**Kick-off: self-driving picking robot**

Warehouses and laboratories ask us for one robot that drives between benches and handles small goods among people. We will build a six-axis collaborative arm with a gripper, on a self-driving wheeled base. Volume: 100 a year.

**Handling**
- Goods are fragile, up to 1 kg and 20 to 80 mm wide. A power cut must not drop them.
- The tool flange follows ISO 9409-1-50-4-M6, so that customers' tools fit. It carries 6 kg at full reach, gripper included: 5 kg beyond our own gripper.
- Reach from shoulder axis to tool axis: at least 850 mm.
- Parked alongside a 900 mm high bench, the robot picks from above, 400 mm in from the edge.

**Driving**
- 1.5 m/s indoors, on slopes to 5%, over sills and dips to 8 mm.
- It turns round within a circle of 1.1 m.
- Ready to drive, it is at most 1,000 mm long, 650 mm wide and 1,500 mm high.
- Mass: at most 250 kg.
- It works three hours between charges, at the sites' existing 48 V docks. Their two contacts are 44 mm apart and 110 mm above the floor.

**Safety**
- The base meets ISO 3691-4 for driverless trucks, including a person lying on the floor.
- It stays upright with the full load stretched out in any direction.
- One person can push a dead robot aside.

**How we build**
We are a robot integrator with a sheet-metal and machine shop. Hard tooling is possible only for pieces up to 250 mm across. Two fitters assemble each robot, so the arm must go together on a bench with hand tools.

---

**1. What sets the sizes**

Three cases govern: 6 kg at full reach, the same load trying to tip the robot, and a stop from 1.5 m/s. The base drives only with the arm folded over the deck, so driving and reaching loads never add.

**2. A cabinet lifts the arm to bench height**

The fingertips hang 297 mm below the last joint's centre (89 to the flange, 208 for the gripper). Over a 900 mm bench that centre is at 1,197 mm. An arm standing on the base's 227 mm top plate would have its shoulder at about 352 mm, 845 mm too low, and the two links together are only 836 mm long. On a cabinet with its deck at 670 mm, the shoulder is at 765 mm.

The arm stands 145 mm behind the middle. From the middle, the folded arm would put the tool axis at about 430 mm, and the gripper would pass the bumper at 447 mm.

**3. Six wheels, three supports**

- **Steering.** Car-like steering on a 650 mm wheelbase, at 45° of lock, needs more than 900 mm of radius. Two driven wheels at mid-length turn the robot on the spot, in a 963 mm circle.
- **Floor contact.** Rigid casters would rock over a dip and unload a drive wheel. Springs would let the arm rock the body. So each drive wheel shares a rocker with a front caster, and the two rear casters share a swinging bridge. The frame rests on three pins, and the lever arms fix the wheel loads.
- **Swing.** A dip of 8 mm under a rear caster turns the bridge by 8/320, or 1.4°. One under a drive wheel turns its rocker by 8/326, as far. The stops of both allow 3°.
- **Drive.** The 5% slope, 2% rolling drag and 0.5 m/s² ask 105 + 42 + 108 = 255 N. That is 12 N m at each 190 mm wheel. The 400 W gearmotors are rated at 22 N m, with 60 N m peak.

**4. Two joint sizes**

| | Base, shoulder, elbow | Three wrist joints |
|---|---|---|
| Reducer | strain wave size 25, 100:1 | strain wave size 17, 100:1 |
| Rated / peak | 140 / 204 N m | 27 / 37 N m |
| Motor | 1.8 N m | 0.35 N m |
| Brake at the output | 2 × 100 = 200 N m | 0.5 × 100 = 50 N m |

- **Shoulder.** The load gives 6 × 9.81 × 0.942 = 55 N m. With the links I estimate 132 N m. At 5 rad/s² about 53 N m more comes on. That makes 185 N m, only 9% below the peak and on estimates, so it has to be measured.
- **One size throughout?** Large wrist joints add about 1.5 kg each in motor, brake and gear alone. Three of them at 0.87 m add some 40 N m, which takes the shoulder past its rating. A small elbow fails on the load alone: 6 × 9.81 × 0.512 = 30 N m against 27.
- **Wrist.** With the load's centre 150 mm beyond the flange, the lever is 261 mm and the torque 15 N m, plus about 3 for the wrists.

Each output flange enters a port in the neighbouring piece, where a dowel clocks it and radial screws hold it. The upper arm is a 90 mm aluminium tube. Its wall is 2.5 mm at the bonded ends, where 132 N m on 14,600 mm³ gives 9 MPa. At the 204 N m peak, and three times as high beside the pin holes, it is 42 MPa; the fatigue strength of 6063-T6 is about 70 MPa.

**5. Leads through the joints**

Two 48 V cores and a data lead pass through a stainless tube in each joint, 16 or 12 mm in bore; the last joint's tube holds only the tool's lead. The leads are gripped at both ends of the tube and twist only between the grips. How long they bear a full turn each way, over as little as 100 mm, needs an endurance test. A second supply cable runs outside to the gripper. While it is clipped on, the base joint is held to -150 to 180° and each wrist to ±90°.

**6. A gripper that locks without power**

Suction would need a pump, and would let go in a power cut. Instead a stepper motor turns an 8 mm screw of 2 mm lead. The thread's slope is about 0.09, below a friction of 0.15, so it locks.

The nut's 150 N swings two soft ribbed fingers through 36° and gives about 17 N at each tip. At a friction of 0.6, 1 kg needs 8 N. The pads stand about 110 mm apart at the open tips.

**7. Seeing people, and stopping**

Two scanners under the top plate look out at 149 mm, low enough for a lying body of 200 mm. Two more scan the gap under the cabinet at 263 mm, all round but for a small wedge that reaches 54 mm out at each side. From 1.5 m/s, 0.2 s of response takes 0.30 m and braking at 1.5 m/s² takes 0.75 m, so the field is 1.3 m long. Braking at 2.5 m/s² would need only 1 m, but downhill a wheel would slip.

Someone lying beside the base is below the 263 mm beam, so there the bumper's contact edges must stop a turn. At the ends they stand 4 mm out. Along the sides that is too little: the cover would touch a body 200 mm thick 3 mm before they do. There they stand 20 mm out, and touch it 13 mm before the cover. On the spot the robot turns at no more than 0.1 rad/s. Its sides then close in at up to 0.1 × 331 = 33 mm/s. Response and braking take 7 mm, which leaves 6 mm to work the switch. Half a turn takes 31 s.

**8. Making a hundred a year**

- **Chassis and cabinet:** laser-cut S235 and square tube, welded; the chassis is drilled and reamed after welding.
- **Joint housings and elbow:** sand-cast A356. Their curved inner rooms need a core.
- **Shafts, flanges and collars:** turned.
- **Base covers:** vacuum-formed ABS, both ends in one pull. They are too big for hard tooling.
- **Joint caps and fingers:** moulded; the largest is 130 mm across, within our tooling limit of 250 mm.
- **Bought:** motors, reducers, brakes, encoders, gearmotors, casters, scanners, controllers, and a 48 V, 24 Ah battery.

**9. Assembly and service**

1. Weld, machine and coat the chassis. Pin in the rockers, then bolt on their wheels.
2. Pin the bridge into its clevis on the bench, then screw the clevis down from below.
3. Fit the battery, the electrics, and the top plate with its scanners.
4. Bolt on the cabinet frame; fit controller, arm plate and foot; close the skins and covers.
5. Build six joints, join them on the bench, and set the arm on its foot. Caps go on last. Hex keys reach every port screw; bearings, cable tubes and dowels need a hand press, to be tried on the first arm.
6. Add the gripper, calibrate, and test the stops.

A joint's cap comes off without disturbing its encoder. The battery leaves downward on its tray, with the robot hoisted onto stands.

**10. Check against the brief**

The model that follows doesn't yet have a hand release for the wheel brakes. That release, and the tests of turning and of downhill stops, must be done before any robot is released.

| Target | Verdict |
|---|---|
| 6 kg at full reach | To be tested: with the load at the tool axis, an estimated 132 of 140 N m. Our gripper comes to about 0.9 kg, which would leave 5 kg beyond it; it has to be weighed |
| Goods of 1 kg, 20 to 80 mm | Force and opening met, though 80 mm goods fit only between the outer 39 mm of the fingers; grip on real goods to be tested |
| Held in a power cut | The screw locks, with a friction of 0.15 against a slope of 0.09; to be tested under vibration. The TPU fingers relax while it stands still, so tests must also show how long the grip stays above 8 N |
| ISO tool flange | Met: four M6 bolts on a 50 mm circle, 31.5 mm centring bore, 6 mm pin and outside fit. The flange is 68 mm across, too wide for tools that centre on the outside, so its last 8 mm are turned down to the standard's 63 mm |
| Reach 850 mm | Met: 942 mm |
| Bench, 400 mm in | Met: with a 50 mm parking gap the wrist is about 759 mm from the shoulder, within 836 |
| 1.5 m/s | Met: the gearmotors are ordered for 906°/s, which gives 1.50 m/s; 900°/s would give 1.49 |
| 5% slope, 8 mm sills and dips | Torque and swing met; climbing to be tested |
| Turning circle 1.1 m | Met: 963 mm |
| 1,000 × 650 × 1,500 mm | Met: 894 × about 586 × 1,314, cable loop included |
| 250 kg | 215 kg estimated; to be weighed |
| Three hours | To be tested: 1,150 Wh allows 384 W on average |
| 48 V docks | Contact positions met: 44 mm apart, 110 mm above the floor. Their faces lie 12 mm behind the bumper; whether the docks reach that far must be asked of the sites, or the contacts moved out |
| ISO 3691-4 | To be tested; someone lying beside the base is below the 263 mm beam, and only the contact edges sense them. Tests must show that the edges stop a turn at 0.1 rad/s within their give, or turns must be slower still |
| Stability | To be tested: estimated righting moment 1.7 times the tipping moment |
| Pushed by one person | Missed with a flat battery, since the key that lifts the wheel brakes needs its power; otherwise the force is to be tested. The wheel brakes need a hand release, worked by a sprung handle outside; its cables to the two swinging rockers, and a pull that one hand can hold against both brakes, have to be worked out |

**Weak spots**

- The shoulder has 6% in hand. A load centred well beyond the flange, with the tool pointing outward, must be lighter.
- A front caster lifts at an estimated 9 rad/s² of the shoulder, so the controller must hold it to 5.
- Down a 5% slope, braking at 1.5 m/s² asks (323 + 105) / 2 = 214 N of each drive wheel. The lighter one grips with an estimated 274 N over a dip; braking at 2.5 m/s² would ask 321 N. The grip is only an estimate, so the field may still have to grow. Brake tests down a 5% slope with 8 mm dips in it must set its length; a longer one halts the robot more often in narrow aisles.
- Changing the battery needs a hoist and a lift table.

design.py (build123d, millimetres) builds the pieces and their assembly, and ends with product, the parts list, where each made piece names the folder of its shop programs. Its other words: bodies: what moves as one, the first standing still; joins: how the copies of a body hold; joints: a tree, each at 0 in the pose drawn; stops: copies that meet at the end of a range; loops: pins that close a linkage; couples: gears, screws, belts and cables; rolls: how it runs on the floor; cables: drawn only; order: each copy with the way it comes from, and how far; show: about six seconds of the product at work; along: threaded on before the wire is fixed; yearly: how many are made in a year; spec: the ratings, loads, sizes and flows of such a product; drives: what moves each axis; tools: tool points with their payload; tolerances: datums, sizes and fits that matter, by piece. Part 1 of 5:

FILE: design.py
"""Six-axis collaborative arm with a fin-ray gripper, on a cabinet and a differential-drive base."""

from functools import cache
from math import asin, cos, degrees, hypot, radians, sin, tan

from build123d import *


# ---------------------------------------------------------------- standard threads
PITCH = {3: 0.5, 4: 0.7, 5: 0.8, 6: 1.0, 8: 1.25, 10: 1.5, 16: 2.0}
FINE_PITCH = 1  # of the M8 and M10 panel threads of sockets and buttons
CLEARANCE = {3: 3.4, 4: 4.5, 5: 5.5, 6: 6.6, 8: 9.0, 10: 11.0, 16: 17.0}
CAP_HEAD = {3: 5.5, 4: 7.0, 5: 8.5, 6: 10.0, 8: 13.0, 10: 16.0}
KEY = {3: 2.5, 4: 3.0, 5: 4.0, 6: 5.0, 8: 6.0, 10: 8.0}
SUNK_HEAD = 2.24  # ISO 10642 head, in thread diameters
LEAD_IN = 0.5
EDGE_BREAK = 0.4  # on cut edges that a hand meets
SLIP = 0.05  # off the diameter of a spigot
PRESS = 0.04  # on the diameter of a pressed piece
PIN_FIT = 0.02  # a hole for a ground pin is so much under size to hold it, or over size to let it slide
BEARING_FIT = 0.01  # over size: a journal (k5) holds its inner ring, a seat (H7) lets its outer ring slide
BOND = 0.1  # on the diameter of a bonded seat
BEND_R = 3.1  # of a cable, in its diameters


class Outline:
    """A plan with straight sides, round corners and bowed ends."""

    def __init__(self, length, width, corner_r, bow_r):
        self.length, self.width, self.corner_r, self.bow_r = length, width, corner_r, bow_r
        self.corner_y, self.bow_x = width / 2 - corner_r, length / 2 - bow_r
        self.bow_angle = degrees(asin(self.corner_y / (bow_r - corner_r)))
        self.corner_x = self.bow_x + (bow_r - corner_r) * cos(radians(self.bow_angle))


# ---------------------------------------------------------------- base: cover
BASE_W = 540
BASE = Outline(866, BASE_W, 95, 1200)
NOSE, LIP_Z = Outline(886, BASE_W, 95, 1200), (67, 75)  # under the lamps the cover steps out to a lip round each end
GROUND_CLEARANCE = 25
COVER_Z, COVER_SHOULDER, COVER_TOP = 65, 183, 220
COVER_WALL, COVER_DRAFT, COVER_BLEND, COVER_TOP_BLEND, COVER_SEAM = 3, 1.5, 10, 7, 1
CHAMFER_W, COVER_FLANGE = 52, 20
HUMP_Z, HUMP_CHAMFER, HUMP_BLEND = 212, 9, 6
HUMP_FOOT, HUMP_CREST = 110, 58  # half lengths of the hump over each wheel
HUMP_PANEL_T, HUMP_PANEL_Z = 5, COVER_TOP + 0.1
ARCH_R = 105
COVER_SCREW_X, COVER_SCREW_Z = 160, 80
COVER_STANDOFF = 23  # from each end post to the cover
LENS_Z, LENS_H, LENS_T, LENS_ARC, LENS_RAKE = 76, 22, 3, 70, 10
END_WINDOW, END_WINDOW_Z = (94, 29), 110
SCAN_SLOT = (390, 26)  # across each end, for the low scanner's beam
SKIRT_T, SKIRT_INSET, SKIRT_TOP, SKIRT_EAR = 3, 4, 64, (30, 90)
EDGE_LEAD_AT = (230, 50)  # x and z
EDGE_T, EDGE_SIDE = 8, 16  # at the ends, and so much more along the sides
CLINCH_HOLE = 6.4  # for an M5 clinch nut

# ---------------------------------------------------------------- base: chassis
PLATE_T = 12
FLOOR_TOP = GROUND_CLEARANCE + PLATE_T
DECK_PLATE_Z, DECK_PLATE_T = 221, 6
BULKHEAD_X, BULKHEAD_W = (-240, -60, 60, 240), 380
TAB_Y, TAB_W, TAB_PLAY = 100, 50, (1.2, 0.2)  # across the tab the slot takes the thickest plate of EN 10029
TOP_SCREW_Y = 172
WHEEL_WELL = (208, 191)  # length, and distance from the middle
CASTER_X, CASTER_Y, CASTER_H, CASTER_WELL = 326, 160, 125, 154
CASTER_D, CASTER_W, CASTER_TRAIL, CASTER_STEM = 100, 46, 20, 16  # climbs a step of 10 at a crawl
WINDOW, WINDOW_Y, WINDOW_Z = (136, 58), 82, 172  # in the bulkheads: a hand reaches the fuses and the battery's plugs through them
POST_T = 3
END_POST_X, END_POST, END_POST_T = 401, (100, 92), 5
LAMP_POST_R, LAMP_POST = 74, (50, 58)
LAMP_BOARD, LAMP_SCREWS = (50, 20), 42
BOARD_T = 1.6
RAISED, RAISED_R, RAISED_WALL, RAISED_TOP, LID_T = (560, 300), 60, 5, 286, 10
WALL_NOSE, WALL_FLANK = 235, 93  # the wall's corners are cut off at 45 degrees, outside both high scanners' 270 degrees
HARNESS_AT, HARNESS_D, HARNESS_WAY = (-150, 0), 60, 100
# A person-rated scanner of the size of the Hokuyo UAM-05LP; its window and its beam are measured from its foot. All four hang head down.
SCANNER, SCANNER_HOOD_D, SCANNER_WINDOW, SCANNER_BEAM, SCANNER_PLAY = (80, 80, 95), 70, (52, 82), 67, 2
SCANNER_SCREWS, SCANNER_THREAD, SCANNER_SOCKETS, SCANNER_SOCKET_Z = (60, 60), 8, (-9, 9), 18
SCANNER_PLATE, SCANNER_PLATE_SCREWS = (80, 120, 5), (60, 104)
LOW_SCANNER_X, HIGH_SCANNER_X, SCANNER_STANDOFF = 316, 324, 30
SCAN_Z = DECK_PLATE_Z - SCANNER_PLATE[2] - SCANNER_BEAM  # the low beam meets the lying test body of ISO 3691-4, which is 200 across
ANTENNA_AT = [(-320, 120), (320, 120)]
CAMERA, CAMERA_SCREWS = (90, 25, 25), 45
CONTACT, CONTACT_Y, CONTACT_SCREWS = (38, 18, 4), 22, (0, 13)
CONTACT_TERMINAL, LUG_T, LUG_REACH, LUG_ROOM = (-12, -3), 0.8, 6.2, (11, 17)

# ---------------------------------------------------------------- base: wheels and rockers
WHEEL_D, WHEEL_W, WHEEL_FACE = 190, 45, 268
AXLE_Z = WHEEL_D / 2
RIM_D, TRIM_D, DISH_D, TRIM_T, HUB_CAP_D = 162, 152, 112, 1.5, 36
TREAD_T, TREAD_LIP = 7, 4
WHEEL_PCD, WHEEL_BOLTS, WHEEL_PILOT, WHEEL_DISC = 62, 6, 30, 14
ROCKER_Y, ROCKER_T, ROCKER_SWING = 196, 20, 3
SPOT_FACE_D, SPOT_FACE = 32, 1  # on both sides of the pivot, so that its width doesn't hang on the plate's
PIVOT_X, STOP_ARM, PIN_D, BUSH_D = 125, 40, 16, 22
PIN_PLAY, PIN_GROOVE, PIN_CLIP_OUT = 0.04, (12, 1.35), 1.52  # the groove takes a DIN 6799 clip
GEARBOX, GEARBOX_PILOT, GEARBOX_PCD = 90, 80, 100
CLEVIS, CLEVIS_SLOT, CLEVIS_FLOOR, CLEVIS_SCREWS = (80, 50, 75), 24, 16, (-26, 0, 26)
CLEVIS_AT = (PIVOT_X + STOP_ARM / 2, ROCKER_Y + ROCKER_T / 2)
CLEVIS_DOWEL, CLEVIS_DOWELS = (6, 16), [(-30, -18), (30, 18)]  # they aim the drive wheel
CASTER_PAD_L = 70

# ---------------------------------------------------------------- base: the rear casters' bridge
# It swings on a pin along the base, so that the frame stands on three points: this pin and the rockers' two.
BRIDGE_Z, BRIDGE_SWING = 80, 3
BRIDGE_L, BRIDGE_T, BRIDGE_DEPTH, BRIDGE_NOTCH, BRIDGE_R = 372, 50, 36, 112, 10
CASTER_SEAT_L, NUT_SEAT_D, SEAT_DEPTH = 60, 40, 3  # milled into its flame-cut faces
BRIDGE_CLEVIS, BRIDGE_CLEVIS_SCREWS, FORK_LEAD_IN = (80, 80, 60), (52, 32), 1
BRIDGE_DOWELS, BRIDGE_DOWEL_PLAY = [(-28, 0), (28, 0)], 0.3  # they place the clevis, and its countersunk screws centre it

# ---------------------------------------------------------------- base: electrics
BATTERY, BATTERY_X, BATTERY_GRIP, BATTERY_GRIP_Z = (138, 288, 178), 150, (90, 28, 14), 135
HATCH, TRAY_T, TRAY_SCREWS, BATTERY_SCREWS = (144, 328), 3, (110, 310), (110, 250)
LEDGE, LEDGE_Y = (150, 28, 8), 160
BATTERY_SOCKET, BATTERY_SOCKET_Z, BATTERY_SOCKET_Y = (18, 14, 5), 176, {"data": -108, "charge": -60, "plus": 60, "auxiliary": 84, "minus": 108}
E_PLATE, E_PLATE_X, E_PLATE_RISE, E_PLATE_SCREWS = (156, 370, 4), -150, 10, (90, 244)
E_PLATE_TOP = FLOOR_TOP + E_PLATE_RISE + E_PLATE[2]
UNIT_L, EAR_L, EAR_T, UNIT_SOCKET = 124, 14, 2, (7, 7, 5)
# cased units: length, width, height and number of sockets
COMPUTER, COMPUTER_Y = (UNIT_L, 110, 62, 17), -122
WHEEL_DRIVER, WHEEL_DRIVER_Y = (UNIT_L, 32, 85, 7), (-43, -5)
POWER_BOARD, POWER_BOARD_Y, POWER_BOARD_SCREWS = (140, 80), 57, (128, 68)
POWER_TERMINALS = {"plus": (56, 16), "minus": (56, -16), "cabinet": (33, -24), "far wheel": (11, -24), "near wheel": (-11, -24), "converter": (-33, -24)}
SAFETY_UNIT, SAFETY_UNIT_Y = (UNIT_L, 40, 95, 15), 122
CONVERTER, CONVERTER_Y = (UNIT_L, 36, 40, 3), 164
CONTACTOR, CONTACTOR_AT = (44, 40, 56, 3), (298, 44)
INERTIAL_UNIT, INERTIAL_UNIT_AT = (40, 36, 22, 1), (298, -40)
SPEAKER, SPEAKER_AT = (56, 36, 50, 1), (362, 0)
CHARGE_DIODE, CHARGE_DIODE_AT = (56, 28, 22, 5), (-382, 0)
FLOOR_CAMERA, FLOOR_CAMERA_HOLE = (50, 50, 55, 1), 32

# ---------------------------------------------------------------- cabinet
CABINET = Outline(841, BASE_W, 130, 800)
CABINET_Z, DECK_Z = 292, 670
SKIN_T, DECK_T, SKIN_FLANGE, SKIN_SEAM = 1.5, 3, 32, 1
SKIN_TOP = DECK_Z - DECK_T
SKIN_SCREW_X, SKIN_SCREW_INSET = 175, 20
SKIN_PLAY, SKIN_HOLE, SKIN_SHOULDER = 2.5, 6, (5, 6)  # a skin hangs on the rim; its lower flange floats on shoulder screws, clear of the floor
CAB_FLOOR_Z, CAB_FLOOR_T, FRAME_INSET = CABINET_Z + SKIN_T + SKIN_PLAY, 4, 3.5
CAB_FLOOR_TOP = CAB_FLOOR_Z + CAB_FLOOR_T
RIM_Z = SKIN_TOP - SKIN_T - CAB_FLOOR_T
TUBE, TUBE_WALL, TUBE_R = 40, 3, 4
SLEEVE_D, SLEEVE_HOLE = 16, 16.25
UPRIGHT_X, UPRIGHT_Y, RAIL_Z, LONG_RAIL_Y = 255, 240, 600, 110
LIFTING_Z = 545  # a socket in each upright, behind the side panels
CABINET_BOLT_Y = 100
CABINET_DOWEL_Y, DOWEL_HOLE, DOWEL_SLOT = 30, 8.1, 14
ARM_PLATE, ARM_PLATE_BOLT_X = (200, 260, 20), 70
ARM_PLATE_TOP = RAIL_Z + TUBE / 2 + ARM_PLATE[2]
ARM_HOLE_D, DECK_SEAL_GRIP = 130, 1
GLAND_AT, GLAND_THREAD = (-322, -202), 20
BUTTON_HOLE = 22.3
START_AT, SELECTOR_AT = (-100, 640), (-100, 606)  # y and z on the right end
STOP_AT = (150, 620)  # round the bow, so that the contact edge meets a wall first
REAR_CONTROLS = [(-STOP_AT[0], z) for z in (STOP_AT[1], 550, 500)]  # stop button, brake switch and charge socket
CONTROLLER, CONTROLLER_AT = (300, 170, 130, 6), (20, 135)
DIN_RAIL_L, DIN_RAIL_AT, DIN_RAIL_SCREWS = 330, (20, -140), 310
FAN, FAN_H, FAN_SCREWS, FAN_AT = 80, 25, 71.5, [(-330, -125), (330, -125)]

# ---------------------------------------------------------------- arm: skeleton
ARM_X, SHOULDER_Z = -145, 765
UPPER_ARM, FOREARM, ELBOW_DROP, TOOL_FACE = 430, 406, 70, 89
ARM_TURN, ARM_LEAN, FOREARM_RISE, TOOL_TURN = 2, 10.5, 6, 12
RATIO = 100


class Joint:
    """What both joint sizes share. z is the axis, the output points to -z and the side port to +x."""

    slant = 18  # of the seam under the cap
    seam_gap, flange_ring, slide_ring_t = 1.2, 2.8, 1
    band_t, band_stretch = 2.5, 0.02
    cap_wall, cap_draft, cap_floor, cap_counterbore = 2.5, 1, 3, 6.2
    gasket_t, gasket_gap = 2, 1.35  # closed-cell foam, squeezed by a third
    dowel_d, dowel_l = 3, 8
    post_angles, shield_screw_angles = (60, 180, 300), (90, 270)
    bearing_w, spring_h, shield_t, shield_hub = 7, 0.8, 4, 9
    upper_post, cap_post, flexure_t, encoder_h, ring_h, head_h = 10, 5, 1, 7, 3, 3
    hub_wall, tube_wall, brake_hub_l, disc_t = 3, 1, 10, 3
    tube_gap, tube_lead_in, tube_lead_angle = 2, 0.45, 20  # under the flexure plate, and off the radius at the tube's ends
    # with the cap off, a finger reaches under the board where the rim is low, from 90 to 270 degrees
    port_data_angle, port_bus_angle, lever_angle, brake_lead_angle, motor_angle = 90, 135, 160, 205, 240
    tube_bus_angle, tube_data_angle, encoder_lead_angle = 0, -42, 85  # on top of the board

    def __init__(self):
        self.out = -self.face + self.seam_gap + self.flange_ring
        self.dowel_r = (self.seam_d + self.spigot_d) / 4
        self.reducer_z = self.face + self.reducer_screw + 1
        self.shoulder_z = self.reducer_z + self.reducer_flange
        self.cam_z = self.web_z - 2 - self.cam_l
        self.brake_z = self.shield_z + self.shield_hub
        self.bearing_levels = (self.web_z, self.brake_z - self.bearing_w)
        self.board_z = self.shield_z + self.shield_t + self.lower_post
        self.ring_z = self.board_z - self.head_h - 1 - self.ring_h
        self.flexure_z = self.board_z + BOARD_T + self.upper_post
        self.boss_z = self.flexure_z + self.flexure_t + self.cap_post
        self.flange_floor = self.face + 2 - self.flange_t
        self.tube_z, self.tube_bore = self.flange_floor + BUSH_L, self.tube_d - 2 * self.tube_wall
        self.tube_top = self.flexure_z - self.tube_gap
        self.set_screw_z = self.flexure_z - self.encoder_h + 2.2


class Large(Joint):
    """Base, shoulder and elbow: strain wave gear size 25."""

    name = "Large"
    barrel_d, seam_d, face, taper, port = 126, 120, -66, 20, 86
    seam_z, cap_d, cap_top, cap_edge = 46, 128, 100, (17, 18)
    spigot_d, spigot_l, spigot_bore, port_screw, port_screws, port_screw_l = 104, 16, 86, 5, 12, 16
    # the inside
    mouth_d, room_d, core_d, core_x, sleeve_d = 111, 116, 99, 40, 112
    reducer_d, reducer_flange, reducer_pilot, reducer_pilot_l = 110, 22, 86, 14
    reducer_pcd, reducer_screw, reducer_screws, reducer_screw_l = 101, 4, 12, 30
    output_d, output_pilot, output_pcd, output_screw, output_screws, output_screw_l = 86, 40, 62, 6, 8, 20
    cup_d, cam_l, flange_t = 64, 12, 9
    web_z, web_top, bearing = -22, -12, (25, 37)
    stator_d, stator_bore, stack_z, stack_l, end_turns = 100, 64, -5, 22, 5
    shield_z, register_l, notch_x, notch_w = 26, 3, 40, 44
    brake_d, brake_h, brake_pcd, brake_screw_l = 76, 19, 66, 25
    shaft_bore, magnet_seat, tube_d, seal_d, seal_w = 20, 28.5, 18, 26, 4
    post_r, lower_post, board_d = 54, 36, 117
    ring_d, encoder_d, encoder_screws = 40, 42, 34
    socket, socket_r, bus_r, data_r, motor_lead_d = (28, 11, 26), 46, 42, 50, 5
    pin_pitch, pin_rows, pin_hole = 7.49, (-1.59, 1.59), 1.78  # Molex Sabre


class Small(Joint):
    """The three wrist joints: a flat strain wave unit size 17, outside as the CSD-17-2UH, ordered with its bores opened for the cable tube."""

    name = "Small"
    barrel_d, seam_d, face, taper, port = 84, 78, -46, 18, 56
    seam_z, cap_d, cap_top, cap_edge = 32, 86, 72, (5, 6)
    spigot_d, spigot_l, spigot_bore, port_screw, port_screws, port_screw_l = 66, 12, 52, 4, 8, 12
    # the inside
    mouth_d, room_d, core_d, core_x, sleeve_d = 69, 76, 61, 26, 69
    reducer_d, reducer_flange, reducer_pilot, reducer_pilot_l = 62, 14, 48, 9
    reducer_pcd, reducer_screw, reducer_screws, reducer_screw_l = 56, 3, 10, 20
    output_d, output_pilot, output_pcd, output_screw, output_screws, output_screw_l = 48, 26, 38, 4, 6, 14
    cup_d, cam_l, flange_t = 44, 8, 7
    web_z, web_top, bearing = -17, -8, (20, 32)
    stator_d, stator_bore, stack_z, stack_l, end_turns = 60, 36, -3, 13, 4
    shield_z, register_l, notch_x, notch_w = 17, 2, 25, 36
    brake_d, brake_h, brake_pcd, brake_screw_l = 48, 11, 41, 20
    shaft_bore, magnet_seat, tube_d, seal_d, seal_w = 15.5, 23.5, 14, 20, 3
    post_r, lower_post, board_d = 34, 25, 77
    ring_d, encoder_d, encoder_screws = 32, 34, 27
    socket, socket_r, bus_r, data_r, motor_lead_d = (10, 6, 15.5), 30.5, 25, 33.5, 3
    pin_pitch, pin_rows, pin_hole = 2.5, (0,), 1.2  # Molex Nano-Fit


BUSH_WALL, BUSH_L, BUSH_FLANGE, BUSH_SQUEEZE = 1, 4, 1, 0.3  # in the mouth of each output flange
GUIDE_HOLE, GUIDE_HEAD, GUIDE_NOSE = 12, (17, 2.5), (10, 5)  # of the bush in each flexure plate; the plugs pass its hole
LARGE, SMALL = Large(), Small()
# Sockets are sized with their plugs in; the plugs of the bus and of the data lead pass through the smaller cable tube.
SIGNAL_SOCKET, DATA_SOCKET = (9.3, 4.5, 6), (6.8, 4.5, 6)  # Molex PicoBlade
BUS_SOCKET, BUS_PITCH, BUS_PINS, BUS_PIN_HOLE = (25, 10.2, 5.2), 5, -10.5, 1.9  # Amass XT30, lying on the board
CORE_D, DATA_D, STRAND_R = 2.2, 2, 1.6  # a core of 1.5 mm2, the data lead, and how far each lies from a joint's axis
STRANDS = (-1, 1, 0)  # of the arm's bus: plus, minus and the data lead

# ---------------------------------------------------------------- arm: links
FOOT_D, FOOT_T, FOOT_PCD, FOOT_BORE = 160, 12, 140, 98  # under the deck
FOOT_DOWEL_D, FOOT_SLOT = 8, 10
UPPER_TUBE_D, UPPER_TUBE_BORE, UPPER_CONE = 90, 84, 16
FOREARM_D, FOREARM_END_D, FOREARM_BORE, FOREARM_CONE = 86, 74, 68, 4
PLUG_L, PLUG_STEP, PLUG_WALL, PLUG_PIN = 24, 1, 3.5, (4, 8)  # bonded and pinned plugs of the collars
ELBOW_MOUTH, ELBOW_COLLAR, ELBOW_WALL, ELBOW_SPIGOT, ELBOW_BORE = 68, 18, 5, 76, 61
TOOL_D, TOOL_SOCKET_Z, TOOL_FLOOR = 68, 15, 8
TOOL_ROOM, TOOL_LEDGE, TOOL_BOARD_D, TOOL_BOARD_PCD, TOOL_BOARD_RISE = 34, 16, 50, 42, 3
ISO_PCD, ISO_PILOT, ISO_PILOT_L, ISO_DOWEL = 50, 31.5, 5, 6  # ISO 9409-1-50-4-M6
ISO_OUTSIDE, ISO_OUTSIDE_L = 63, 8  # for tools that centre on the outside; it ends below the teach button
CABLE_D, CLIP_RISE = 6, 6

# ---------------------------------------------------------------- gripper: z = 0 on the tool flange
ADAPTER_D, ADAPTER_T, ADAPTER_SPIGOT, ADAPTER_L = 80, 6, 54, 26
ADAPTER_FLOOR, ADAPTER_SEAT, ADAPTER_COUNTERBORE = 4, 8, 11
MOUNT_D, MOUNT_Z, MOUNT_PLATE_T, MOUNT_SCREW_Z = 64, -17, 5, -21.5
BODY, BODY_TOP, BODY_R, BODY_SCREWS = (78, 60, 45), -31, 5, (62, 46)
MOTOR, MOTOR_L, MOTOR_PILOT, MOTOR_SCREWS = 42, 34, 22, 31  # NEMA 17
PALM_Z, PALM_T, PALM_EAR_T = BODY_TOP - BODY[2], 7, 4
FINGER_PIVOT, LEVER_PIN, YOKE_PIN = (40, -105), (22.5, -119), (16, -101)
YOKE, GRIP_STROKE, GUIDE_Y, GUIDE_L, SCREW_LEAD = (42, 32, 8), 14, 16, 30, 2
LINK_T, LINK_W, LEAD_SCREW_D = 4, 8, 8
NUT_D, NUT_FLANGE, NUT_PCD, NUT_PLAY, NUT_ROOM = 10.2, (22, 3.5), 16, 0.2, (23, 4.5)  # the usual flanged Tr8 nut, and its room in the palm
STOP_COLLAR, STOP_BOSS = (20, 5), (10, 2)
HOLDER_W, FINGER_W, FINGER_WALL, FINGER_RIBS = 22, 20, 2, 6
FINGER_ROOT, FINGER_Z, FINGER_TIP, PAD_T = (29, 57), -130, (61, -205), 3
FINGER_SCREW_X, FINGER_CORE_HOLE, FINGER_CORE_DEPTH = 50, 2.3, 8.5
GRIPPER_PLUG_Z, PLUG_BODY_L, PLUG_BRANCH_L = -52, 58, 26
GRIPPER_BOARD, GRIPPER_BOARD_RISE = 40, 4

UP = (Align.CENTER, Align.CENTER, Align.MIN)
DOWN = (Align.CENTER, Align.CENTER, Align.MAX)


# ================================================================ features that many pieces share
def half_section(outline):
    """The sketch that a round piece is revolved from: (radius, z) corners, with a chamfer as third number."""
    points = []
    for before, (r, z, *edge), after in zip(outline[-1:] + outline, outline, outline[1:] + outline[:1]):
        corner = Vector(r, z)
        points += [corner + (Vector(*to[:2]) - corner).normalized() * edge[0] for to in (before, after)] if edge else [corner]
    with BuildSketch(Plane.XZ) as section:
        Polygon(*points, align=None)
    return section.sketch


def polar(r, angle, z=0):
    return (r * cos(radians(angle)), r * sin(radians(angle)), z)


def circle_of(pcd, count, z=0, start=None):
    """A bolt circle; it straddles the x axis unless a start is given."""
    return [polar(pcd / 2, (180 / count if start is None else start) + k * 360 / count, z) for k in range(count)]


def corners(length, width, z=0, about=(0, 0)):
    return [(about[0] + sx * length / 2, about[1] + sy * width / 2, z) for sx in (-1, 1) for sy in (-1, 1)]


def radial(r, z, angles):
    """Places round a cylinder whose z axes point outward."""
    return [Rot(0, 0, angle) * Pos(r, 0, z) * Rot(0, 90, 0) for angle in angles]


def from_below(points):
    return [Pos(*point) * Rot(180, 0, 0) for point in points]


def drilled(places, d, depth):
    with Locations(*places), Locations((0, 0, LEAD_IN)):
        Cylinder(d / 2, depth + LEAD_IN, align=DOWN, mode=Mode.SUBTRACT)


def tapped(places, d, depth):
    """A blind thread, with the core hole four pitches deeper."""
    drilled(places, d, depth)
    drilled(places, d - PITCH[d], depth + 4 * PITCH[d])


def countersunk(places, d, depth, sunk=0.0):
    drilled(places, CLEARANCE[d], depth)
    mouth = SUNK_HEAD * d / 2 + sunk + LEAD_IN
    with Locations(*places), Locations((0, 0, LEAD_IN)):
        Cone(d / 2, mouth, mouth - d / 2, align=DOWN, mode=Mode.SUBTRACT)


def plan(inset, of=BASE):
    """The outline of the base or the cabinet, so far inside."""
    side, r = of.width / 2 - inset, of.corner_r - inset
    x, y, _ = Vector(of.corner_x, of.corner_y) + Vector(polar(r, of.bow_angle))
    with BuildSketch() as outline:
        with BuildLine():
            Line((-of.corner_x, -side), (of.corner_x, -side))
            RadiusArc((of.corner_x, -side), (x, -y), -r)
            RadiusArc((x, -y), (x, y), inset - of.bow_r)
            RadiusArc((x, y), (of.corner_x, side), -r)
            Line((of.corner_x, side), (-of.corner_x, side))
            RadiusArc((-of.corner_x, side), (-x, y), -r)
            RadiusArc((-x, y), (-x, -y), inset - of.bow_r)
            RadiusArc((-x, -y), (-of.corner_x, -side), -r)
        make_face()
    return outline.sketch


def folded(points, t, width):
    """A folded strip: points are the corners of its middle line in y and z; bends have the inside radius t."""
    with BuildSketch(Plane.YZ) as section:
        with BuildLine():
            FilletPolyline(*points, radius=1.5 * t)
            offset(amount=t / 2, kind=Kind.INTERSECTION, side=Side.LEFT, closed=True)
        make_face()
        with BuildLine():
            FilletPolyline(*points, radius=1.5 * t)
            offset(amount=t / 2, kind=Kind.INTERSECTION, side=Side.RIGHT, closed=True)
        make_face()
    extrude(section.sketch, width / 2, both=True)


def outer_cut_edges(shell, t):
    """Where the cut faces of a rolled or folded sheet meet its outside."""
    middle = shell.bounding_box().center()
    cut = shell.faces().filter_by(lambda face: 2 * face.area < t * face.outer_wire().length)
    outside = (shell.faces() - cut).filter_by(lambda face: face.normal_at().dot(face.center() - middle) > 0)
    return outside.edges().filter_by(lambda edge: edge in cut.edges())


def ring(outside, bore, length, z=0):
    with BuildPart() as part:
        revolve(half_section([(bore / 2, z), (outside / 2, z), (outside / 2, z + length), (bore / 2, z + length)]), Axis.Z)
    return part.part


# ================================================================ standard parts
def hex_socket(z, key, depth):
    with BuildSketch(Plane.XY.offset(z)) as socket:
        RegularPolygon(key / 2, 6, major_radius=False)
    extrude(socket.sketch, -depth, mode=Mode.SUBTRACT)


@cache
def cap_screw(d, length):
    """ISO 4762."""
    head = CAP_HEAD[d] / 2
    with BuildPart() as part:
        revolve(half_section([(0, -length), (d / 2, -length, 0.1 * d), (d / 2, 0), (head, 0), (head, d, 0.08 * d), (0, d)]), Axis.Z)
        hex_socket(d, KEY[d], 0.55 * d)
    return part.part


@cache
def sunk_screw(d, length):
    """ISO 10642."""
    head = SUNK_HEAD * d / 2
    with BuildPart() as part:
        revolve(half_section([(0, -length), (d / 2, -length, 0.1 * d), (d / 2, d / 2 - head), (head, 0), (0, 0)]), Axis.Z)
        hex_socket(0, 0.62 * d, 0.44 * d)
    return part.part


@cache
def button_screw(d, length):
    """ISO 7380."""
    with BuildPart() as part:
        dome = [(0.95 * d, 0), (0.95 * d, 0.08 * d), (0.86 * d, 0.22 * d), (0.38 * d, 0.55 * d), (0, 0.55 * d)]
        revolve(half_section([(0, -length), (d / 2, -length, 0.1 * d), (d / 2, 0), *dome]), Axis.Z)
        hex_socket(0.55 * d, 0.62 * d, 0.35 * d)
    return part.part


@cache
def hexagon(flats, height, bore, stud=0, socket=0):
    """A nut, or with a stud below and a tapped socket above, a standoff."""
    with BuildPart() as part:
        with BuildSketch():
            RegularPolygon(flats / 2, 6, major_radius=False)
        extrude(amount=height)
        drilled([(0, 0, height)], bore, socket or height)
        if stud:
            Cylinder(bore / 2, stud, align=DOWN)
    return part.part


def make_set_screw():
    """ISO 4026 M3 x 3."""
    with BuildPart() as part:
        revolve(half_section([(0, -3), (1.5, -3, 0.5), (1.5, 0), (0, 0)]), Axis.Z)
        hex_socket(0, 1.5, 1.2)
    return part.part


def make_skin_screw():
    """Shoulder screw M4; its shoulder bears at z = 0."""
    r, length = SKIN_SHOULDER[0] / 2, SKIN_SHOULDER[1]
    with BuildPart() as part:
        revolve(half_section([(0, -6), (2, -6, 0.4), (2, 0), (r, 0), (r, length), (4.5, length), (4.5, length + 3, 0.4), (0, length + 3)]), Axis.Z)
        hex_socket(length + 3, 2.5, 2)
    return part.part


def make_lifting_eye():
    """Swivel eye M10; its collar bears at z = 0."""
    with BuildPart() as part:
        revolve(half_section([(0, -15), (5, -15, 1), (5, 0), (12.5, 0), (12.5, 10, 2), (0, 10)]), Axis.Z)
        with BuildSketch(Plane.YZ):
            with Locations((0, 27)):
                Circle(22)
                Circle(12.5, mode=Mode.SUBTRACT)
        extrude(amount=5, both=True)
    return part.part


def lock_nut(d, flats, height, collar):
    """ISO 10511, with its nylon ring."""
    with BuildPart() as part:
        add(hexagon(flats, height, d))
        revolve(half_section([(d / 2, height), (0.47 * flats, height), (0.4 * flats, height + collar), (d / 2, height + collar)]), Axis.Z)
    return part.part


def make_clinch_nut():
    """M5; its shank lies in the sheet, below z = 0."""
    with BuildPart() as part:
        revolve(half_section([(2.5, -0.9), (CLINCH_HOLE / 2, -0.9), (CLINCH_HOLE / 2, 0), (4.35, 0), (4.35, 2), (2.5, 2)]), Axis.Z)
    return part.part


@cache
def dowel(d, length):
    """ISO 2338."""
    with BuildPart() as part:
        revolve(half_section([(0, 0), (d / 2, 0, 0.1 * d), (d / 2, length, 0.1 * d), (0, length)]), Axis.Z)
    return part.part


def make_finger_screw():
    """ISO 7049 ST 2.9 x 13."""
    with BuildPart() as part:
        revolve(half_section([(0, -13), (0.3, -13), (1.45, -10.7), (1.45, 0), (2.75, 0), (2.75, 1.4), (1.8, 2.4), (0, 2.4)]), Axis.Z)
    return part.part


def make_pin_clip():
    """DIN 6799 for a groove of 12."""
    with BuildPart() as part:
        with BuildSketch():
            Circle(11.5)
            Circle(6, mode=Mode.SUBTRACT)
            with Locations((8, 0)):
                Rectangle(16, 10.2, mode=Mode.SUBTRACT)
        extrude(amount=1.3)
    return part.part


def bearing_ring(j, outer):
    (bore, outside), w, play = j.bearing, j.bearing_w, 0.04 * outer
    land, row = bore / 2 + (0.18 if outer else 0.16) * (outside - bore), bore / 2 + 0.3 * (outside - bore) + play
    back, low, high = (outside if outer else bore) / 2, w / 2 - 1 - play, w / 2 + 1 + play
    with BuildPart() as part:
        revolve(half_section([(back, 0), (land, 0), (land, low), (row, low), (row, high), (land, high), (land, w), (back, w)]), Axis.Z)
    return part.part


def socket(size):
    """A keyed board socket with its plug in it."""
    length, width, height = size
    with BuildPart() as part:
        Box(width, length, height, align=UP)
        with Locations((-width / 2, 0, height)):
            Box(1.6, length / 3, height / 2, align=DOWN, mode=Mode.SUBTRACT)
    return part.part


# ================================================================ arm: the joint between two links
# A seat lies in the mouth of a port with z pointing out; the spigot enters toward -z and the dowel stands on +x.
def port_seat(j):
    return Pos(j.port, 0, 0) * Rot(0, 90, 0)


def port_screw_places(j, d):
    return radial(d / 2, -j.spigot_l / 2, [(k + 0.5) * 360 / j.port_screws for k in range(j.port_screws)])


SCREW_SUNK = 0.3


def port_holes(j, seat, outside, bore):
    places = [seat * place for place in port_screw_places(j, outside)]
    countersunk(places, j.port_screw, (outside - bore) / 2 + 1, SCREW_SUNK)
    drilled([seat * Pos((outside + bore) / 4, 0, 0)], j.dowel_d + PIN_FIT, 7)


def port_bore(j):
    """Half section of the bore that takes a spigot."""
    r, depth = j.spigot_d / 2, j.spigot_l + 1
    return [(r + LEAD_IN, 0), (r, -LEAD_IN), (r, -depth)]


def spigot_side(j, z=0):
    """Half section of a spigot and the ring behind it, from the inside outward."""
    r = (j.spigot_d - SLIP) / 2
    return [(j.spigot_bore / 2, z - j.spigot_l, LEAD_IN), (r, z - j.spigot_l, 0.8), (r, z), (j.seam_d / 2, z), (j.seam_d / 2, z + j.flange_ring)]


def spigot_holes(j, seat, outside, bore):
    drilled([seat * place for place in port_screw_places(j, outside)], j.port_screw, (outside - bore) / 2 + 1)


def band(j, d, width):
    """Rubber sleeve over a ring of screws, at its free size: it is stretched onto its seat."""
    bore = round(d * (1 - j.band_stretch), 1)
    return ring(bore + 2 * j.band_t, bore, width)


def band_width(j):
    return j.spigot_l / 2 + SUNK_HEAD * j.port_screw / 2 + 0.4


# ================================================================ arm: joint modules
def seam_plane(j, above=0):
    return Plane(Pos(0, 0, j.seam_z) * Rot(0, -j.slant, 0)).offset(above)


def post_places(j, z):
    return [polar(j.post_r, angle, z) for angle in j.post_angles]


def shield_screw_places(j, z):
    return [polar(j.post_r, angle, z) for angle in j.shield_screw_angles]


def housing_outside(j, stock=0):
    """The barrel and its side port; stock stands on the three end faces."""
    seam, barrel, waist = j.seam_d / 2, j.barrel_d / 2, j.face + j.taper
    with BuildPart() as part:
        with BuildSketch(Plane.XZ.rotated((0, 0, 180))):
            with BuildLine():
                Polyline((seam, j.face), (0, j.face), (0, j.cap_top), (barrel, j.cap_top), (barrel, waist))
                TangentArc((barrel, waist), (seam, j.face), tangent=(0, -1))
            make_face()
        revolve(axis=Axis.Z)
        with Locations(Rot(0, 90, 0) * Rot(0, 0, 180)):
            Cylinder(seam, j.port + stock, align=UP)
        fillet(part.edges().filter_by(GeomType.BSPLINE), 2.5)
        split(bisect_by=seam_plane(j, stock), keep=Keep.BOTTOM)
        if stock:
            extrude(part.faces().sort_by(Axis.Z)[0], stock)
    return part.part


def port_pocket(j, beyond=0):
    """The cored room in the side port, which wraps round the motor's sleeve and opens under the cap."""
    with BuildPart() as part:
        with BuildSketch(Plane.YZ.offset(j.core_x)):
            Circle(j.core_d / 2)
        extrude(amount=j.port + beyond - j.core_x)
        sleeve, mouth = j.sleeve_d / 2, j.seam_d / 2 - 0.5
        wall = [(0, j.face), (mouth, j.face), (mouth, j.web_z - 6), (sleeve, j.web_z), (sleeve, j.shield_z), (0, j.shield_z)]
        revolve(half_section(wall).rotate(Axis.Z, 180), Axis.Z, mode=Mode.SUBTRACT)
    return part.part


def housing_bores(j):
    """The steps inside the barrel, from the output face up: (diameter, z at which it ends). The gear's pilot and the bearing's seat open the same way."""
    return [
        (j.mouth_d, j.shoulder_z),
        (j.reducer_pilot, j.web_z),
        (j.bearing[1] + BEARING_FIT, j.web_z + j.bearing_w + j.spring_h),
        (j.bearing[1] - 4, j.web_top),
        (j.stator_d - 4, j.stack_z),
        (j.stator_d, j.shield_z),
        (j.room_d, j.cap_top),
    ]


def barrel_section(j):
    mouth, pilot, seat, lip, relief, stator, room = ((d / 2, z) for d, z in housing_bores(j))
    return half_section([
        (0, j.face), (mouth[0], j.face), mouth, (pilot[0], mouth[1], LEAD_IN), pilot, (seat[0], pilot[1], LEAD_IN), seat, (lip[0], seat[1]), lip,
        (relief[0], lip[1]), relief, (stator[0], relief[1]), (*stator, LEAD_IN), (room[0], stator[1]), room, (0, room[1]),
    ])


def housing(j):
    with BuildPart() as part:
        add(housing_outside(j))
        add(port_pocket(j), mode=Mode.SUBTRACT)
        revolve(barrel_section(j).rotate(Axis.Z, 180), Axis.Z, mode=Mode.SUBTRACT)
        revolve(port_seat(j) * half_section([(0, 0), *port_bore(j), (0, -j.spigot_l - 1)]), Axis.X, mode=Mode.SUBTRACT)
        port_holes(j, port_seat(j), j.seam_d, j.spigot_d)
        tapped(from_below(circle_of(j.reducer_pcd, j.reducer_screws, j.shoulder_z)), j.reducer_screw, j.reducer_screw_l - j.reducer_flange + 1.5)
        tapped(post_places(j, j.shield_z) + shield_screw_places(j, j.shield_z), 3, 7.5)
    return part.part


def output_flange(j):
    """Its hub reaches up through the flexspline, and holds the cable tube square in a long press seat."""
    boss, step, hub_top = j.face + 2, j.face - j.seam_gap + j.slide_ring_t, j.cam_z - j.seal_w - 1
    pilot, hub, seat, bore = (j.output_pilot - SLIP) / 2, j.tube_d / 2 + j.hub_wall, (j.tube_d - PRESS) / 2, j.tube_bore / 2
    bush, bush_top, land = bore + BUSH_WALL, j.flange_floor + BUSH_L - BUSH_FLANGE, (j.mouth_d - 1) / 2
    outline = [
        *spigot_side(j, -j.out), (land, j.face - j.seam_gap), (land, step), (j.output_d / 2 - 1, step), (j.output_d / 2 - 1, boss),
        (pilot, boss), (pilot, boss + 3, LEAD_IN), (hub, boss + 3), (hub, hub_top, LEAD_IN), (seat, hub_top, LEAD_IN), (seat, j.tube_z), (bore, j.tube_z),
        (bore, bush_top), (bush, bush_top), (bush, j.flange_floor, 0.3), (j.spigot_bore / 2, j.flange_floor),
    ]
    with BuildPart() as part:
        revolve(half_section(outline), Axis.Z)
        drilled(circle_of(j.output_pcd, j.output_screws, boss), CLEARANCE[j.output_screw], j.flange_t)
        drilled([(j.dowel_r, 0, step)], j.dowel_d - PIN_FIT, step + j.out)
        spigot_holes(j, Pos(0, 0, -j.out), j.spigot_d, j.spigot_bore)
    return part.part


def slide_ring(j):
    return ring(j.seam_d, j.mouth_d - 0.6, j.slide_ring_t)


def cable_tube(j):
    """Ground outside, for its seat, the lip seal and the encoder's hub; a cone on each end leads it into the seat and under the seal's lip."""
    r, bore, end = j.tube_d / 2, j.tube_bore / 2, j.tube_top - j.tube_z
    tip, cone = r - j.tube_lead_in, j.tube_lead_in / tan(radians(j.tube_lead_angle))
    with BuildPart() as part:
        revolve(half_section([(bore, 0), (tip, 0), (r, cone), (r, end - cone), (tip, end), (bore, end)]), Axis.Z)
    return part.part


def tube_seal(j):
    """Runs on the cable tube, and keeps the gear's grease out of the rotor shaft; its lip is drawn at its free size."""
    r, lip, z0, z1 = j.seal_d / 2, j.tube_d / 2 - 0.15, j.cam_z - j.seal_w, j.cam_z
    with BuildPart() as part:
        revolve(half_section([(r, z1), (r, z0), (r - 0.8, z0), (r - 0.8, z1 - 1), (lip + 1.4, z1 - 1), (lip + 0.8, z0 + 0.4), (lip, z0 + 0.8), (lip + 0.6, z1)]), Axis.Z)
    return part.part


def wave_spring(j):
    """Between the housing's lip and the outer ring of the floating bearing: 1.6 high when free, drawn flat."""
    return ring(j.bearing[1] - 0.5, j.bearing[1] - 6, j.spring_h, j.web_z + j.bearing_w)


def strand_at(strand, z=0):
    return polar(STRAND_R, 240 + 120 * strand, z)


def strand_d(strand):
    return CORE_D if strand else DATA_D


def strand_holes(top, depth):
    """A strain relief is slit to each hole and closes round the leads, so that no plug has to pass it; the slits are drawn shut."""
    for strand in STRANDS:
        drilled([strand_at(strand, top)], strand_d(strand), depth)


def cable_bush(j):
    """Strain relief in the output flange, at its free size: its seat squeezes it onto the leads, which turn with the flange from here on."""
    z = j.flange_floor
    r, top = j.tube_bore / 2 + BUSH_WALL + BUSH_SQUEEZE / 2, z + BUSH_L - BUSH_FLANGE - 0.1
    with BuildPart() as part:
        revolve(half_section([(0, z - BUSH_FLANGE), (r + 2, z - BUSH_FLANGE), (r + 2, z), (r, z), (r, top, LEAD_IN), (0, top)]), Axis.Z)
        strand_holes(top, BUSH_L)
    return part.part


def make_cable_guide():
    """Strain relief that snaps into a flexure plate, at its free size: it holds the leads to the housing, and its nose keeps them off the turning tube's rim."""
    neck, t, (head_d, head_h), (nose_d, nose_l) = (GUIDE_HOLE + BUSH_SQUEEZE) / 2, Joint.flexure_t, GUIDE_HEAD, GUIDE_NOSE
    outline = [
        (0, -nose_l), (nose_d / 2, -nose_l, 1), (nose_d / 2, -1.4), (neck + 1, -0.5), (neck + 1, 0), (neck, 0), (neck, t),
        (head_d / 2, t), (head_d / 2, t + head_h, 1), (0, t + head_h),
    ]
    with BuildPart() as part:
        revolve(half_section(outline), Axis.Z)
        strand_holes(t + head_h, t + head_h + nose_l)
    return part.part


def shaft_flat(j):
    """Radius of the shaft's two ends, and the distance of their driving flats from the axis."""
    r = j.bearing[0] / 2 - 0.5
    return r, r - 0.8


def shaft_journals(j):
    """Each stops 0.2 short of its ring's outer face, so that the wave generator and the brake's hub bear on the ring."""
    lower, upper = j.bearing_levels
    return (lower + 0.2, lower + j.bearing_w), (upper, upper + j.bearing_w - 0.2)


def rotor_shaft(j):
    end, flat = shaft_flat(j)
    end, journal, bore = end - SLIP / 4, (j.bearing[0] + BEARING_FIT) / 2, j.shaft_bore / 2
    magnet, collar, top = j.magnet_seat / 2, j.stack_z - 1, j.ring_z + j.ring_h
    (z0, z1), (z2, z3) = shaft_journals(j)
    outline = [
        (bore, j.cam_z), (end, j.cam_z, LEAD_IN), (end, z0), (journal, z0, 0.3), (journal, z1), (magnet, z1), (magnet, collar - 2),
        (magnet + 2, collar - 2), (magnet + 2, collar), (magnet, collar), (magnet, z2, 0.3), (journal, z2), (journal, z3, 0.3),
        (end, z3), (end, j.ring_z), (end - 0.8, j.ring_z), (end - 0.8, top, 0.3), (bore, top),
    ]
    with BuildPart() as part:
        revolve(half_section(outline), Axis.Z)
        for low, high in ((j.cam_z, z0), (z3, j.ring_z)):  # flats for the wave generator and the brake's hub
            with Locations((flat, 0, low)):
                Box(2, 2 * end, high - low, align=(Align.MIN, Align.CENTER, Align.MIN), mode=Mode.SUBTRACT)
    return part.part


def flatted_bore(j, z, length):
    r, flat = shaft_flat(j)
    with BuildSketch(Plane.XY.offset(z)) as hole:
        Circle(r)
        with Locations((flat + PIN_FIT, 0)):
            Rectangle(2, 2 * r, align=(Align.MIN, Align.CENTER), mode=Mode.SUBTRACT)
    extrude(hole.sketch, length, mode=Mode.SUBTRACT)


MOTOR_NOTCH_W = 8

def end_shield(j):
    """Its lip and the brake's body hold the upper bearing between them; that bearing locates the rotor."""
    seat, flange, register = (j.bearing[1] + BEARING_FIT) / 2, j.room_d / 2 - 0.5, j.stator_d / 2 - SLIP
    bottom, top, lip = j.shield_z - j.register_l, j.shield_z + j.shield_t, j.bearing_levels[1]
    outline = [
        (seat - 2, bottom), (register, bottom, LEAD_IN), (register, j.shield_z), (flange, j.shield_z), (flange, top, LEAD_IN), (j.brake_d / 2, top),
        (j.brake_d / 2, j.brake_z, LEAD_IN), (seat, j.brake_z, LEAD_IN), (seat, lip), (seat - 2, lip),
    ]
    with BuildPart() as part:
        revolve(half_section(outline), Axis.Z)
        with BuildSketch(Plane.XY.offset(bottom)):  # ways for the port's leads and the motor's
            with Locations((j.notch_x, 0)):
                RectangleRounded(40, j.notch_w, 6, align=(Align.MIN, Align.CENTER))
            with Locations(polar(j.notch_x + 20, j.motor_angle)):
                SlotOverall(40, MOTOR_NOTCH_W, rotation=j.motor_angle)
        extrude(amount=top - bottom, mode=Mode.SUBTRACT)
        drilled(post_places(j, top) + shield_screw_places(j, top), CLEARANCE[3], j.shield_t)
        drilled(circle_of(j.brake_pcd, 3, j.brake_z), 3, j.brake_z - bottom)
    return part.part


def cap_dome(j, inset):
    """Half section of a cap, so far inside."""
    (edge_w, edge_h), r = j.cap_edge, lambda z: j.cap_d / 2 - inset - (z - j.seam_z) * tan(radians(j.cap_draft))
    shoulder, top = j.cap_top - edge_h - inset / 3, j.cap_top - inset
    with BuildSketch(Plane.XZ) as section:
        Polygon((0, 0), (r(0), 0), (r(shoulder), shoulder), (j.cap_d / 2 - edge_w - inset / 2, top), (0, top), align=None)
        fillet(section.vertices().filter_by(lambda v: v.X > 1 and v.Y > 1), edge_w - inset)
    return section.sketch


def cap_pins(j):
    """What the three screws' counterbores and holes take out of a cap."""
    boss_z, r, draft = j.boss_z, j.cap_counterbore / 2, tan(radians(j.cap_draft))
    seat, hole, top = boss_z + j.cap_floor, CLEARANCE[3] / 2, j.cap_top + 1
    with BuildPart() as pin:
        revolve(half_section([(0, boss_z), (hole, boss_z), (hole, seat), (r, seat), (r + (top - seat) * draft, top), (0, top)]), Axis.Z)
    return [Pos(*at) * pin.part for at in post_places(j, 0)]


def cap(j):
    bead, boss_z, seam = j.cap_d / 2 + 1.2, j.boss_z, seam_plane(j, j.gasket_gap)
    with BuildPart() as part:
        revolve(cap_dome(j, 0), Axis.Z)
        with BuildPart():  # bead round the rim
            for rise, r in ((0, bead), (3.5, bead - 0.07)):
                with BuildSketch(Plane((0, 0, j.seam_z + j.gasket_gap / cos(radians(j.slant)) + rise), x_dir=seam.x_dir, z_dir=seam.z_dir)):
                    Ellipse(r / cos(radians(j.slant)), r)
            loft()
        revolve(cap_dome(j, j.cap_wall), Axis.Z, mode=Mode.SUBTRACT)
        split(bisect_by=seam, keep=Keep.TOP)
        with BuildPart():  # bosses, joined to the wall
            with BuildSketch(Plane.XY.offset(boss_z)):
                with PolarLocations(j.post_r + 5, 3, j.post_angles[0]):
                    SlotCenterToCenter(10, 9.4)
            extrude(amount=j.cap_top - boss_z, taper=-j.cap_draft)
            revolve(cap_dome(j, 1), Axis.Z, mode=Mode.INTERSECT)
        add(cap_pins(j), mode=Mode.SUBTRACT)
    return part.part


def cap_gasket(j):
    with BuildPart() as part:
        with BuildSketch():
            for d, mode in ((j.cap_d, Mode.ADD), (j.room_d + 2, Mode.SUBTRACT)):
                Ellipse(d / 2 / cos(radians(j.slant)), d / 2, mode=mode)
        extrude(amount=j.gasket_t)
    return part.part


def encoder_screw_places(j, z):
    return circle_of(j.encoder_screws, 2, z, j.post_angles[0] + 90)


def flexure_plate(j):
    """Three spokes hold the absolute encoder, whose own bearings steady the cable tube's far end; they give only along the axis. Standoffs clamp it, not the cap."""
    spoke = 8
    with BuildPart() as part:
        with BuildSketch():
            Circle(j.encoder_d / 2 + 1)
            with PolarLocations(j.post_r / 2, 3, j.post_angles[0]):
                SlotCenterToCenter(j.post_r, spoke)
            Circle(GUIDE_HOLE / 2, mode=Mode.SUBTRACT)
        extrude(amount=j.flexure_t)
        drilled(post_places(j, j.flexure_t) + encoder_screw_places(j, j.flexure_t), CLEARANCE[3], j.flexure_t)
    return part.part


def under_board(j, angle, r):
    return Rot(0, 0, angle) * Pos(r, 0, j.board_z) * Rot(180, 0, 0)


def on_board(j, angle, r):
    return Rot(0, 0, angle) * Pos(r, 0, j.board_z + BOARD_T)


def bus_sockets(j):
    """For the lead from the side port, and the one through the cable tube; each plug points to its socket's +y."""
    return [under_board(j, j.port_bus_angle, j.bus_r), on_board(j, j.tube_bus_angle, j.bus_r)]


def data_sockets(j):
    return [under_board(j, j.port_data_angle, j.data_r), on_board(j, j.tube_data_angle, j.socket_r)]


def motor_socket(j):
    return under_board(j, j.motor_angle, j.socket_r)


def signal_sockets(j):
    """The brake, and the absolute encoder."""
    return [under_board(j, j.brake_lead_angle, j.socket_r), on_board(j, j.encoder_lead_angle, j.encoder_d / 2 + 9)]


def drive_board(j):
    on_the_board = Pos(0, 0, -j.board_z)
    with BuildPart() as part:
        Cylinder(j.board_d / 2, BOARD_T, align=UP)
        drilled([(0, 0, BOARD_T)], j.tube_d + 2, BOARD_T)
        drilled(post_places(j, BOARD_T), 3.2, BOARD_T)
        drilled([on_the_board * motor_socket(j) * Pos(row, pin * j.pin_pitch) for row in j.pin_rows for pin in (-1, 0, 1)], j.pin_hole, BOARD_T)
        drilled([on_the_board * place * Pos(side * BUS_PITCH / 2, BUS_PINS) for place in bus_sockets(j) for side in (-1, 1)], BUS_PIN_HOLE, BOARD_T)
    return part.part


def reducer_ring(j):
    """Circular spline and outer ring of the crossed roller bearing."""
    race, cup, back = j.output_d / 2 + 0.3, j.cup_d / 2 + 0.3, j.shoulder_z + j.reducer_pilot_l
    pilot, step = (j.reducer_pilot - 0.03) / 2, j.shoulder_z - 4
    outline = [(race, j.reducer_z), (j.reducer_d / 2, j.reducer_z, LEAD_IN), (j.reducer_d / 2, j.shoulder_z, LEAD_IN), (pilot, j.shoulder_z), (pilot, back, LEAD_IN), (cup, back), (cup, step), (race, step)]
    with BuildPart() as part:
        revolve(half_section(outline), Axis.Z)
        drilled(circle_of(j.reducer_pcd, j.reducer_screws, j.shoulder_z), CLEARANCE[j.reducer_screw], j.reducer_flange)
    return part.part


def output_thread_depth(j):
    return j.output_screw_l - j.flange_t + 2


def reducer_output(j):
    """Flexspline cup and inner ring of the crossed roller bearing."""
    front, step, back, cup = j.face + 2, j.shoulder_z - 4.5, j.shoulder_z + j.reducer_pilot_l, j.cup_d / 2
    outline = [(j.output_pilot / 2, front, LEAD_IN), (j.output_d / 2, front, LEAD_IN), (j.output_d / 2, step), (cup, step), (cup, back), (cup - 0.8, back), (cup - 0.8, step), (j.output_pilot / 2, step)]
    with BuildPart() as part:
        revolve(half_section(outline), Axis.Z)
        drilled(from_below(circle_of(j.output_pcd, j.output_screws, front)), j.output_screw, output_thread_depth(j))
    return part.part


def wave_generator(j):
    """Its upper hub backs the bearing's inner ring, its lower one takes the lip seal."""
    with BuildPart() as part:
        with BuildSketch(Plane.XY.offset(j.cam_z)):
            Ellipse(j.cup_d / 2 - 0.9, j.cup_d / 2 - 1.5)
        extrude(amount=j.cam_l)
        with Locations((0, 0, j.web_z)):
            Cylinder(j.magnet_seat / 2, 2, align=DOWN)
        add(ring(j.seal_d + 5, j.seal_d, j.seal_w, j.cam_z - j.seal_w))
        flatted_bore(j, j.cam_z, j.web_z - j.cam_z)
    return part.part


def stator(j):
    r, bore, z0, z1 = (j.stator_d - BOND / 2) / 2, j.stator_bore / 2, j.stack_z, j.stack_z + j.stack_l
    coil, below, above = r - 3, z0 - j.end_turns, z1 + j.end_turns
    outline = [(bore + 1, below, 1), (coil, below, 1), (coil, z0), (r, z0), (r, z1), (coil, z1), (coil, above, 1), (bore + 1, above, 1), (bore + 1, z1), (bore, z1), (bore, z0), (bore + 1, z0)]
    with BuildPart() as part:
        revolve(half_section(outline), Axis.Z)
        with Locations((0, 0, z0)), PolarLocations(bore, 18):  # slot openings
            Box(3, 1.5, j.stack_l, align=UP, mode=Mode.SUBTRACT)
    return part.part


def rotor_magnets(j):
    with BuildPart() as part:
        add(ring(j.stator_bore - 1.2, j.magnet_seat + BOND / 2, j.stack_l + 2, j.stack_z - 1))
        with Locations((0, 0, j.stack_z - 1)), PolarLocations(j.stator_bore / 2, 16):  # gaps between the poles
            Box(5, 1, j.stack_l + 2, align=UP, mode=Mode.SUBTRACT)
    return part.part


def brake_body(j):
    """With the maker's hand lever, which lifts the armature without power while a finger holds it up."""
    bore, room, z0, z1 = j.bearing[0] / 2 + 3, j.brake_pcd / 2 - 3, j.brake_z, j.brake_z + j.brake_h
    outline = [(bore, z0), (j.brake_d / 2, z0), (j.brake_d / 2, z1, LEAD_IN), (bore, z1), (bore, z0 + 5.2), (room, z0 + 5.2), (room, z0 + 1.8), (bore, z0 + 1.8)]
    with BuildPart() as part:
        revolve(half_section(outline), Axis.Z)
        with BuildSketch(Plane.XY.offset(z0 + 5.2)):
            with Locations(polar((j.brake_pcd + j.room_d) / 4, j.lever_angle)):
                RectangleRounded((j.room_d - j.brake_pcd) / 2 - 2, 8, 2, rotation=j.lever_angle)
        extrude(amount=2)
        drilled(circle_of(j.brake_pcd, 3, z1), CLEARANCE[3], j.brake_h)
    return part.part


def brake_hexagon(j, play=0.0):
    with BuildSketch(Plane.XY.offset(j.brake_z)) as hexagon_section:
        Circle(j.magnet_seat / 2 + play)
        RegularPolygon(j.magnet_seat / 2 - 1 + play, 6, major_radius=False, mode=Mode.INTERSECT)
    return hexagon_section.sketch


def brake_hub(j):
    with BuildPart() as part:
        extrude(brake_hexagon(j), j.brake_hub_l)
        flatted_bore(j, j.brake_z, j.brake_hub_l)
    return part.part


def brake_disc(j):
    """Floats along its hub."""
    with BuildPart() as part:
        with Locations((0, 0, j.brake_z + 2)):
            Cylinder(j.brake_pcd / 2 - 3.5, j.disc_t, align=UP)
        extrude(brake_hexagon(j, SLIP), j.brake_hub_l, mode=Mode.SUBTRACT)
    return part.part


def encoder_ring(j):
    return ring(j.ring_d, 2 * shaft_flat(j)[1] + BOND / 2, j.ring_h, j.ring_z)


def make_encoder_head():
    with BuildPart() as part:
        Box(6, 8, Joint.head_h, align=DOWN)
    return part.part


def set_screw_place(j, r):
    return radial(r, j.set_screw_z, [j.motor_angle])


def encoder_case(j):
    """The key reaches the hub's set screw through its side."""
    with BuildPart() as part:
        add(ring(j.encoder_d, j.tube_d + 2 * j.hub_wall + 0.8, j.encoder_h, j.flexure_z - j.encoder_h))
        drilled(set_screw_place(j, j.encoder_d / 2), CLEARANCE[3], (j.encoder_d - j.tube_d) / 2)
        drilled(encoder_screw_places(j, j.flexure_z), 3, 6)
    return part.part


def encoder_hub(j):
    with BuildPart() as part:
        add(ring(j.tube_d + 2 * j.hub_wall, j.tube_d + SLIP, j.encoder_h - j.tube_gap, j.flexure_z - j.encoder_h))
        drilled(set_screw_place(j, j.tube_d / 2 + j.hub_wall), 3, j.hub_wall + 1)
    return part.part


def make_large_housing():
    return housing(LARGE)


def make_small_housing():
    return housing(SMALL)


def make_large_output_flange():
    return output_flange(LARGE)


def make_small_output_flange():
    return output_flange(SMALL)


def make_large_slide_ring():
    return slide_ring(LARGE)


def make_small_slide_ring():
    return slide_ring(SMALL)


def make_large_cable_tube():
    return cable_tube(LARGE)


def make_small_cable_tube():
    return cable_tube(SMALL)


def make_large_rotor_shaft():
    return rotor_shaft(LARGE)


def make_small_rotor_shaft():
    return rotor_shaft(SMALL)


def make_large_end_shield():
    return end_shield(LARGE)


def make_small_end_shield():
    return end_shield(SMALL)


def make_large_cap():
    return cap(LARGE)


def make_small_cap():
    return cap(SMALL)


def make_large_cap_gasket():
    return cap_gasket(LARGE)


def make_small_cap_gasket():
    return cap_gasket(SMALL)


def make_large_flexure_plate():
    return flexure_plate(LARGE)


def make_small_flexure_plate():
    return flexure_plate(SMALL)


def make_large_drive_board():
    return drive_board(LARGE)


def make_small_drive_board():
    return drive_board(SMALL)


def make_large_band():
    return band(LARGE, LARGE.seam_d, band_width(LARGE) + LARGE.flange_ring)


def make_small_band():
    return band(SMALL, SMALL.seam_d, band_width(SMALL) + SMALL.flange_ring)


def make_forearm_band():
    return band(SMALL, FOREARM_D, band_width(SMALL))


# ================================================================ arm: links
FOOT_H = SHOULDER_Z - LARGE.out - ARM_PLATE_TOP
FOOT_SCREWS, FOOT_DOWELS = circle_of(FOOT_PCD, 4), circle_of(FOOT_PCD, 2, start=0)
UPPER_TUBE_L = UPPER_ARM - 2 * (LARGE.port + LARGE.flange_ring + UPPER_CONE)
FOREARM_TUBE_L = FOREARM - ELBOW_MOUTH - SMALL.port - SMALL.flange_ring - FOREARM_CONE
ELBOW_SEAT = Pos(ELBOW_MOUTH, 0, -ELBOW_DROP) * Rot(0, -90, 0)  # the forearm's mouth
TOOL_L = TOOL_FACE - SMALL.out
